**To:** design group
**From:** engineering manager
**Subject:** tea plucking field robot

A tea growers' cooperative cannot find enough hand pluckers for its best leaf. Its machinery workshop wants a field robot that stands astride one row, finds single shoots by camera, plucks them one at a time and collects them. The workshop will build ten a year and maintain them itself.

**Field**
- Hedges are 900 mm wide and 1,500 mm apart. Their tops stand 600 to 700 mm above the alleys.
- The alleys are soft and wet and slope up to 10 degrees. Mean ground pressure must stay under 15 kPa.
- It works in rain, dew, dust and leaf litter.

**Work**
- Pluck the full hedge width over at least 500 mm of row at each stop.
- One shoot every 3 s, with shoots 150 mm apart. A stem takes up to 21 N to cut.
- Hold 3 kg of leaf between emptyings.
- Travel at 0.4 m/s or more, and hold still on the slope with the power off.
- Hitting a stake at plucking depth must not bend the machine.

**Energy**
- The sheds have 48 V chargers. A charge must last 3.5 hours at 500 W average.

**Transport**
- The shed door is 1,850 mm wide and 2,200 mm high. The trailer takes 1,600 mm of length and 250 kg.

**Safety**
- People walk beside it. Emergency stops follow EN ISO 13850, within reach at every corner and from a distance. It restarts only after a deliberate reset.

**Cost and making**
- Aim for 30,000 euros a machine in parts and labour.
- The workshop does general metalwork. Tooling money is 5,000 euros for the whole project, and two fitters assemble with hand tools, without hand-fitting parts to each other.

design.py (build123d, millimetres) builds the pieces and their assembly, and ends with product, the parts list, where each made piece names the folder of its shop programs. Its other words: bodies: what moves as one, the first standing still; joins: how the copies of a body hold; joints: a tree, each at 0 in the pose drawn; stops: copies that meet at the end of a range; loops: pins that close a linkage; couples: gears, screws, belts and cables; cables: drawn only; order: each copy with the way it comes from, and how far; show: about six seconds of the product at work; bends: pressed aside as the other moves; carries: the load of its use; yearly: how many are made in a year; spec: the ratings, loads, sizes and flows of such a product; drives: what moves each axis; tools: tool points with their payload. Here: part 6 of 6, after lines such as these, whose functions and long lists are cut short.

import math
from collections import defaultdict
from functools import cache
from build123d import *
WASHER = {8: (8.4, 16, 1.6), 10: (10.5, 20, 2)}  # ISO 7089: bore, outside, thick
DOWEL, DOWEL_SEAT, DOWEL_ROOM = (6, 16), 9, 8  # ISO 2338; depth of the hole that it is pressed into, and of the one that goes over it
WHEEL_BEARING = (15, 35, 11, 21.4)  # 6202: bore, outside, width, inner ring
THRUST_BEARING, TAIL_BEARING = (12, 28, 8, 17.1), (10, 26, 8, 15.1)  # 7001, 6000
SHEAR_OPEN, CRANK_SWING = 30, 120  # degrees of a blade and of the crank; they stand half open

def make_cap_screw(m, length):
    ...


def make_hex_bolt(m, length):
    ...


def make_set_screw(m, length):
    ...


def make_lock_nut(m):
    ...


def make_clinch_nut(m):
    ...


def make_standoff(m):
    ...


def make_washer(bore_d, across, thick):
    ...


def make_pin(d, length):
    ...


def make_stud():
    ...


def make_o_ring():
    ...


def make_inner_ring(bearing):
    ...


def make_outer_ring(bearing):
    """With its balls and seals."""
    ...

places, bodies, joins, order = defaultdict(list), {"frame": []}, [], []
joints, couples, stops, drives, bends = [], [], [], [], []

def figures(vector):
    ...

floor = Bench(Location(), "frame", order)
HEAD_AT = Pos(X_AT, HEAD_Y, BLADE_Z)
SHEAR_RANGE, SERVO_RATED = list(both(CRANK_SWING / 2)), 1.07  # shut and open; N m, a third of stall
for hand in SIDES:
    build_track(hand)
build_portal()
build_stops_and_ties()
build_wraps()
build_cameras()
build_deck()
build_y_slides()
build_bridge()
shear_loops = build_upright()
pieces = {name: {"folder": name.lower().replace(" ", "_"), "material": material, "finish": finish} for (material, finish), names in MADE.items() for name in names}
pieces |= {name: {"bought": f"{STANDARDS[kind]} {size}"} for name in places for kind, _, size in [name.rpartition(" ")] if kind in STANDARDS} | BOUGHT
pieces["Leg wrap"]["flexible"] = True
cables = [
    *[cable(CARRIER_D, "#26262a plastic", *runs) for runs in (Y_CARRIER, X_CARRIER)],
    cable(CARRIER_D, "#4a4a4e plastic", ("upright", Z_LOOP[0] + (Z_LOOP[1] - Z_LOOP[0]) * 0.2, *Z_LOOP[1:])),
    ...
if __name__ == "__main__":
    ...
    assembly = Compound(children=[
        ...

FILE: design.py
        *[at * make_cap_screw(5, 12) for at in places["Cap screw M5x12"]],  # Cap screw M5x12
        *[at * make_cap_screw(5, 16) for at in places["Cap screw M5x16"]],  # Cap screw M5x16
        *[at * make_cap_screw(5, 20) for at in places["Cap screw M5x20"]],  # Cap screw M5x20
        *[at * make_cap_screw(5, 25) for at in places["Cap screw M5x25"]],  # Cap screw M5x25
        *[at * make_cap_screw(5, 30) for at in places["Cap screw M5x30"]],  # Cap screw M5x30
        *[at * make_cap_screw(6, 12) for at in places["Cap screw M6x12"]],  # Cap screw M6x12
        *[at * make_cap_screw(6, 20) for at in places["Cap screw M6x20"]],  # Cap screw M6x20
        *[at * make_cap_screw(6, 65) for at in places["Cap screw M6x65"]],  # Cap screw M6x65
        *[at * make_cap_screw(8, 16) for at in places["Cap screw M8x16"]],  # Cap screw M8x16
        *[at * make_cap_screw(8, 30) for at in places["Cap screw M8x30"]],  # Cap screw M8x30
        *[at * make_cap_screw(8, 45) for at in places["Cap screw M8x45"]],  # Cap screw M8x45
        *[at * make_cap_screw(8, 90) for at in places["Cap screw M8x90"]],  # Cap screw M8x90
        *[at * make_cap_screw(10, 16) for at in places["Cap screw M10x16"]],  # Cap screw M10x16
        *[at * make_clinch_nut(4) for at in places["Clinch nut M4"]],  # Clinch nut M4
        *[at * make_clinch_nut(5) for at in places["Clinch nut M5"]],  # Clinch nut M5
        *[at * make_clinch_nut(6) for at in places["Clinch nut M6"]],  # Clinch nut M6
        *[at * make_pin(*DOWEL) for at in places["Dowel pin 6x16"]],  # Dowel pin 6x16
        *[at * make_hex_bolt(8, 25) for at in places["Hex bolt M8x25"]],  # Hex bolt M8x25
        *[at * make_hex_bolt(10, 30) for at in places["Hex bolt M10x30"]],  # Hex bolt M10x30
        *[at * make_hex_bolt(10, 35) for at in places["Hex bolt M10x35"]],  # Hex bolt M10x35
        *[at * make_inner_ring(TAIL_BEARING) for at in places["Inner ring 6000"]],  # Inner ring 6000
        *[at * make_inner_ring(WHEEL_BEARING) for at in places["Inner ring 6202"]],  # Inner ring 6202
        *[at * make_inner_ring(THRUST_BEARING) for at in places["Inner ring 7001"]],  # Inner ring 7001
        *[at * make_lock_nut(4) for at in places["Lock nut M4"]],  # Lock nut M4
        *[at * make_lock_nut(5) for at in places["Lock nut M5"]],  # Lock nut M5
        *[at * make_lock_nut(8) for at in places["Lock nut M8"]],  # Lock nut M8
        *[at * make_lock_nut(10) for at in places["Lock nut M10"]],  # Lock nut M10
        *[at * make_o_ring() for at in places["O-ring 24x2"]],  # O-ring 24x2
        *[at * make_outer_ring(TAIL_BEARING) for at in places["Outer ring 6000"]],  # Outer ring 6000
        *[at * make_outer_ring(WHEEL_BEARING) for at in places["Outer ring 6202"]],  # Outer ring 6202
        *[at * make_outer_ring(THRUST_BEARING) for at in places["Outer ring 7001"]],  # Outer ring 7001
        *[at * make_set_screw(4, 8) for at in places["Set screw M4x8"]],  # Set screw M4x8
        *[at * make_set_screw(6, 6) for at in places["Set screw M6x6"]],  # Set screw M6x6
        *[at * make_set_screw(6, 8) for at in places["Set screw M6x8"]],  # Set screw M6x8
        *[at * make_set_screw(8, 45) for at in places["Set screw M8x45"]],  # Set screw M8x45
        *[at * make_standoff(3) for at in places["Standoff M3x12"]],  # Standoff M3x12
        *[at * make_standoff(5) for at in places["Standoff M5x14"]],  # Standoff M5x14
        *[at * make_stud() for at in places["Stud M4x8"]],  # Stud M4x8
        *[at * make_washer(*WASHER[8]) for at in places["Washer M8"]],  # Washer M8
        *[at * make_washer(*WASHER[10]) for at in places["Washer M10"]],  # Washer M10
    ])

product = {
    "name": "Tea bud plucking robot",
    "yearly": 10,
    "pieces": pieces,
    "bodies": bodies,
    "joins": joins,
    "joints": sorted(joints, key=lambda joint: joint["type"] != "slide"),
    "stops": stops,
    "loops": shear_loops,
    "couples": couples,
    "bends": bends,
    "drives": drives,
    "tools": [{"on": "Picking tube-1", "at": figures(HEAD_AT.position), "payload_kg": 1}],
    "cables": cables,
    "order": order,
    "show": [
        {"move": {"X": -480, "Y": 120, "shear": SHEAR_RANGE[1]}, "seconds": 1},
        {"move": {"Z": -190}, "seconds": 0.6},
        {"move": {"shear": SHEAR_RANGE[0]}, "seconds": 0.3},
        {"move": {"Z": -40}, "seconds": 0.5},
        {"move": {"X": 240, "Y": 400, "shear": SHEAR_RANGE[1]}, "seconds": 1.1},
        {"move": {"Z": -240}, "seconds": 0.6},
        {"move": {"shear": SHEAR_RANGE[0]}, "seconds": 0.3},
        {"move": {"Z": 0}, "seconds": 0.6},
        {"move": {"X": 0, "Y": 0, "shear": 0, "left track": 360, "right track": 360}, "seconds": 1.5},
    ],
    "carries": [{"on": ["Bin-1"], "newtons": 30}],
    "spec": {
        "grams": 200000, "volts": 48, "watts": 500, "run_hours": 3.5,
        "work": [{"drive": "shear", "by": "motor", "out": "right blade", "travel": SHEAR_OPEN, "newtons": 2100, "rated": round(1000 * SERVO_RATED)}],  # 21 N on both edges; it is needed only where they meet
    },
}
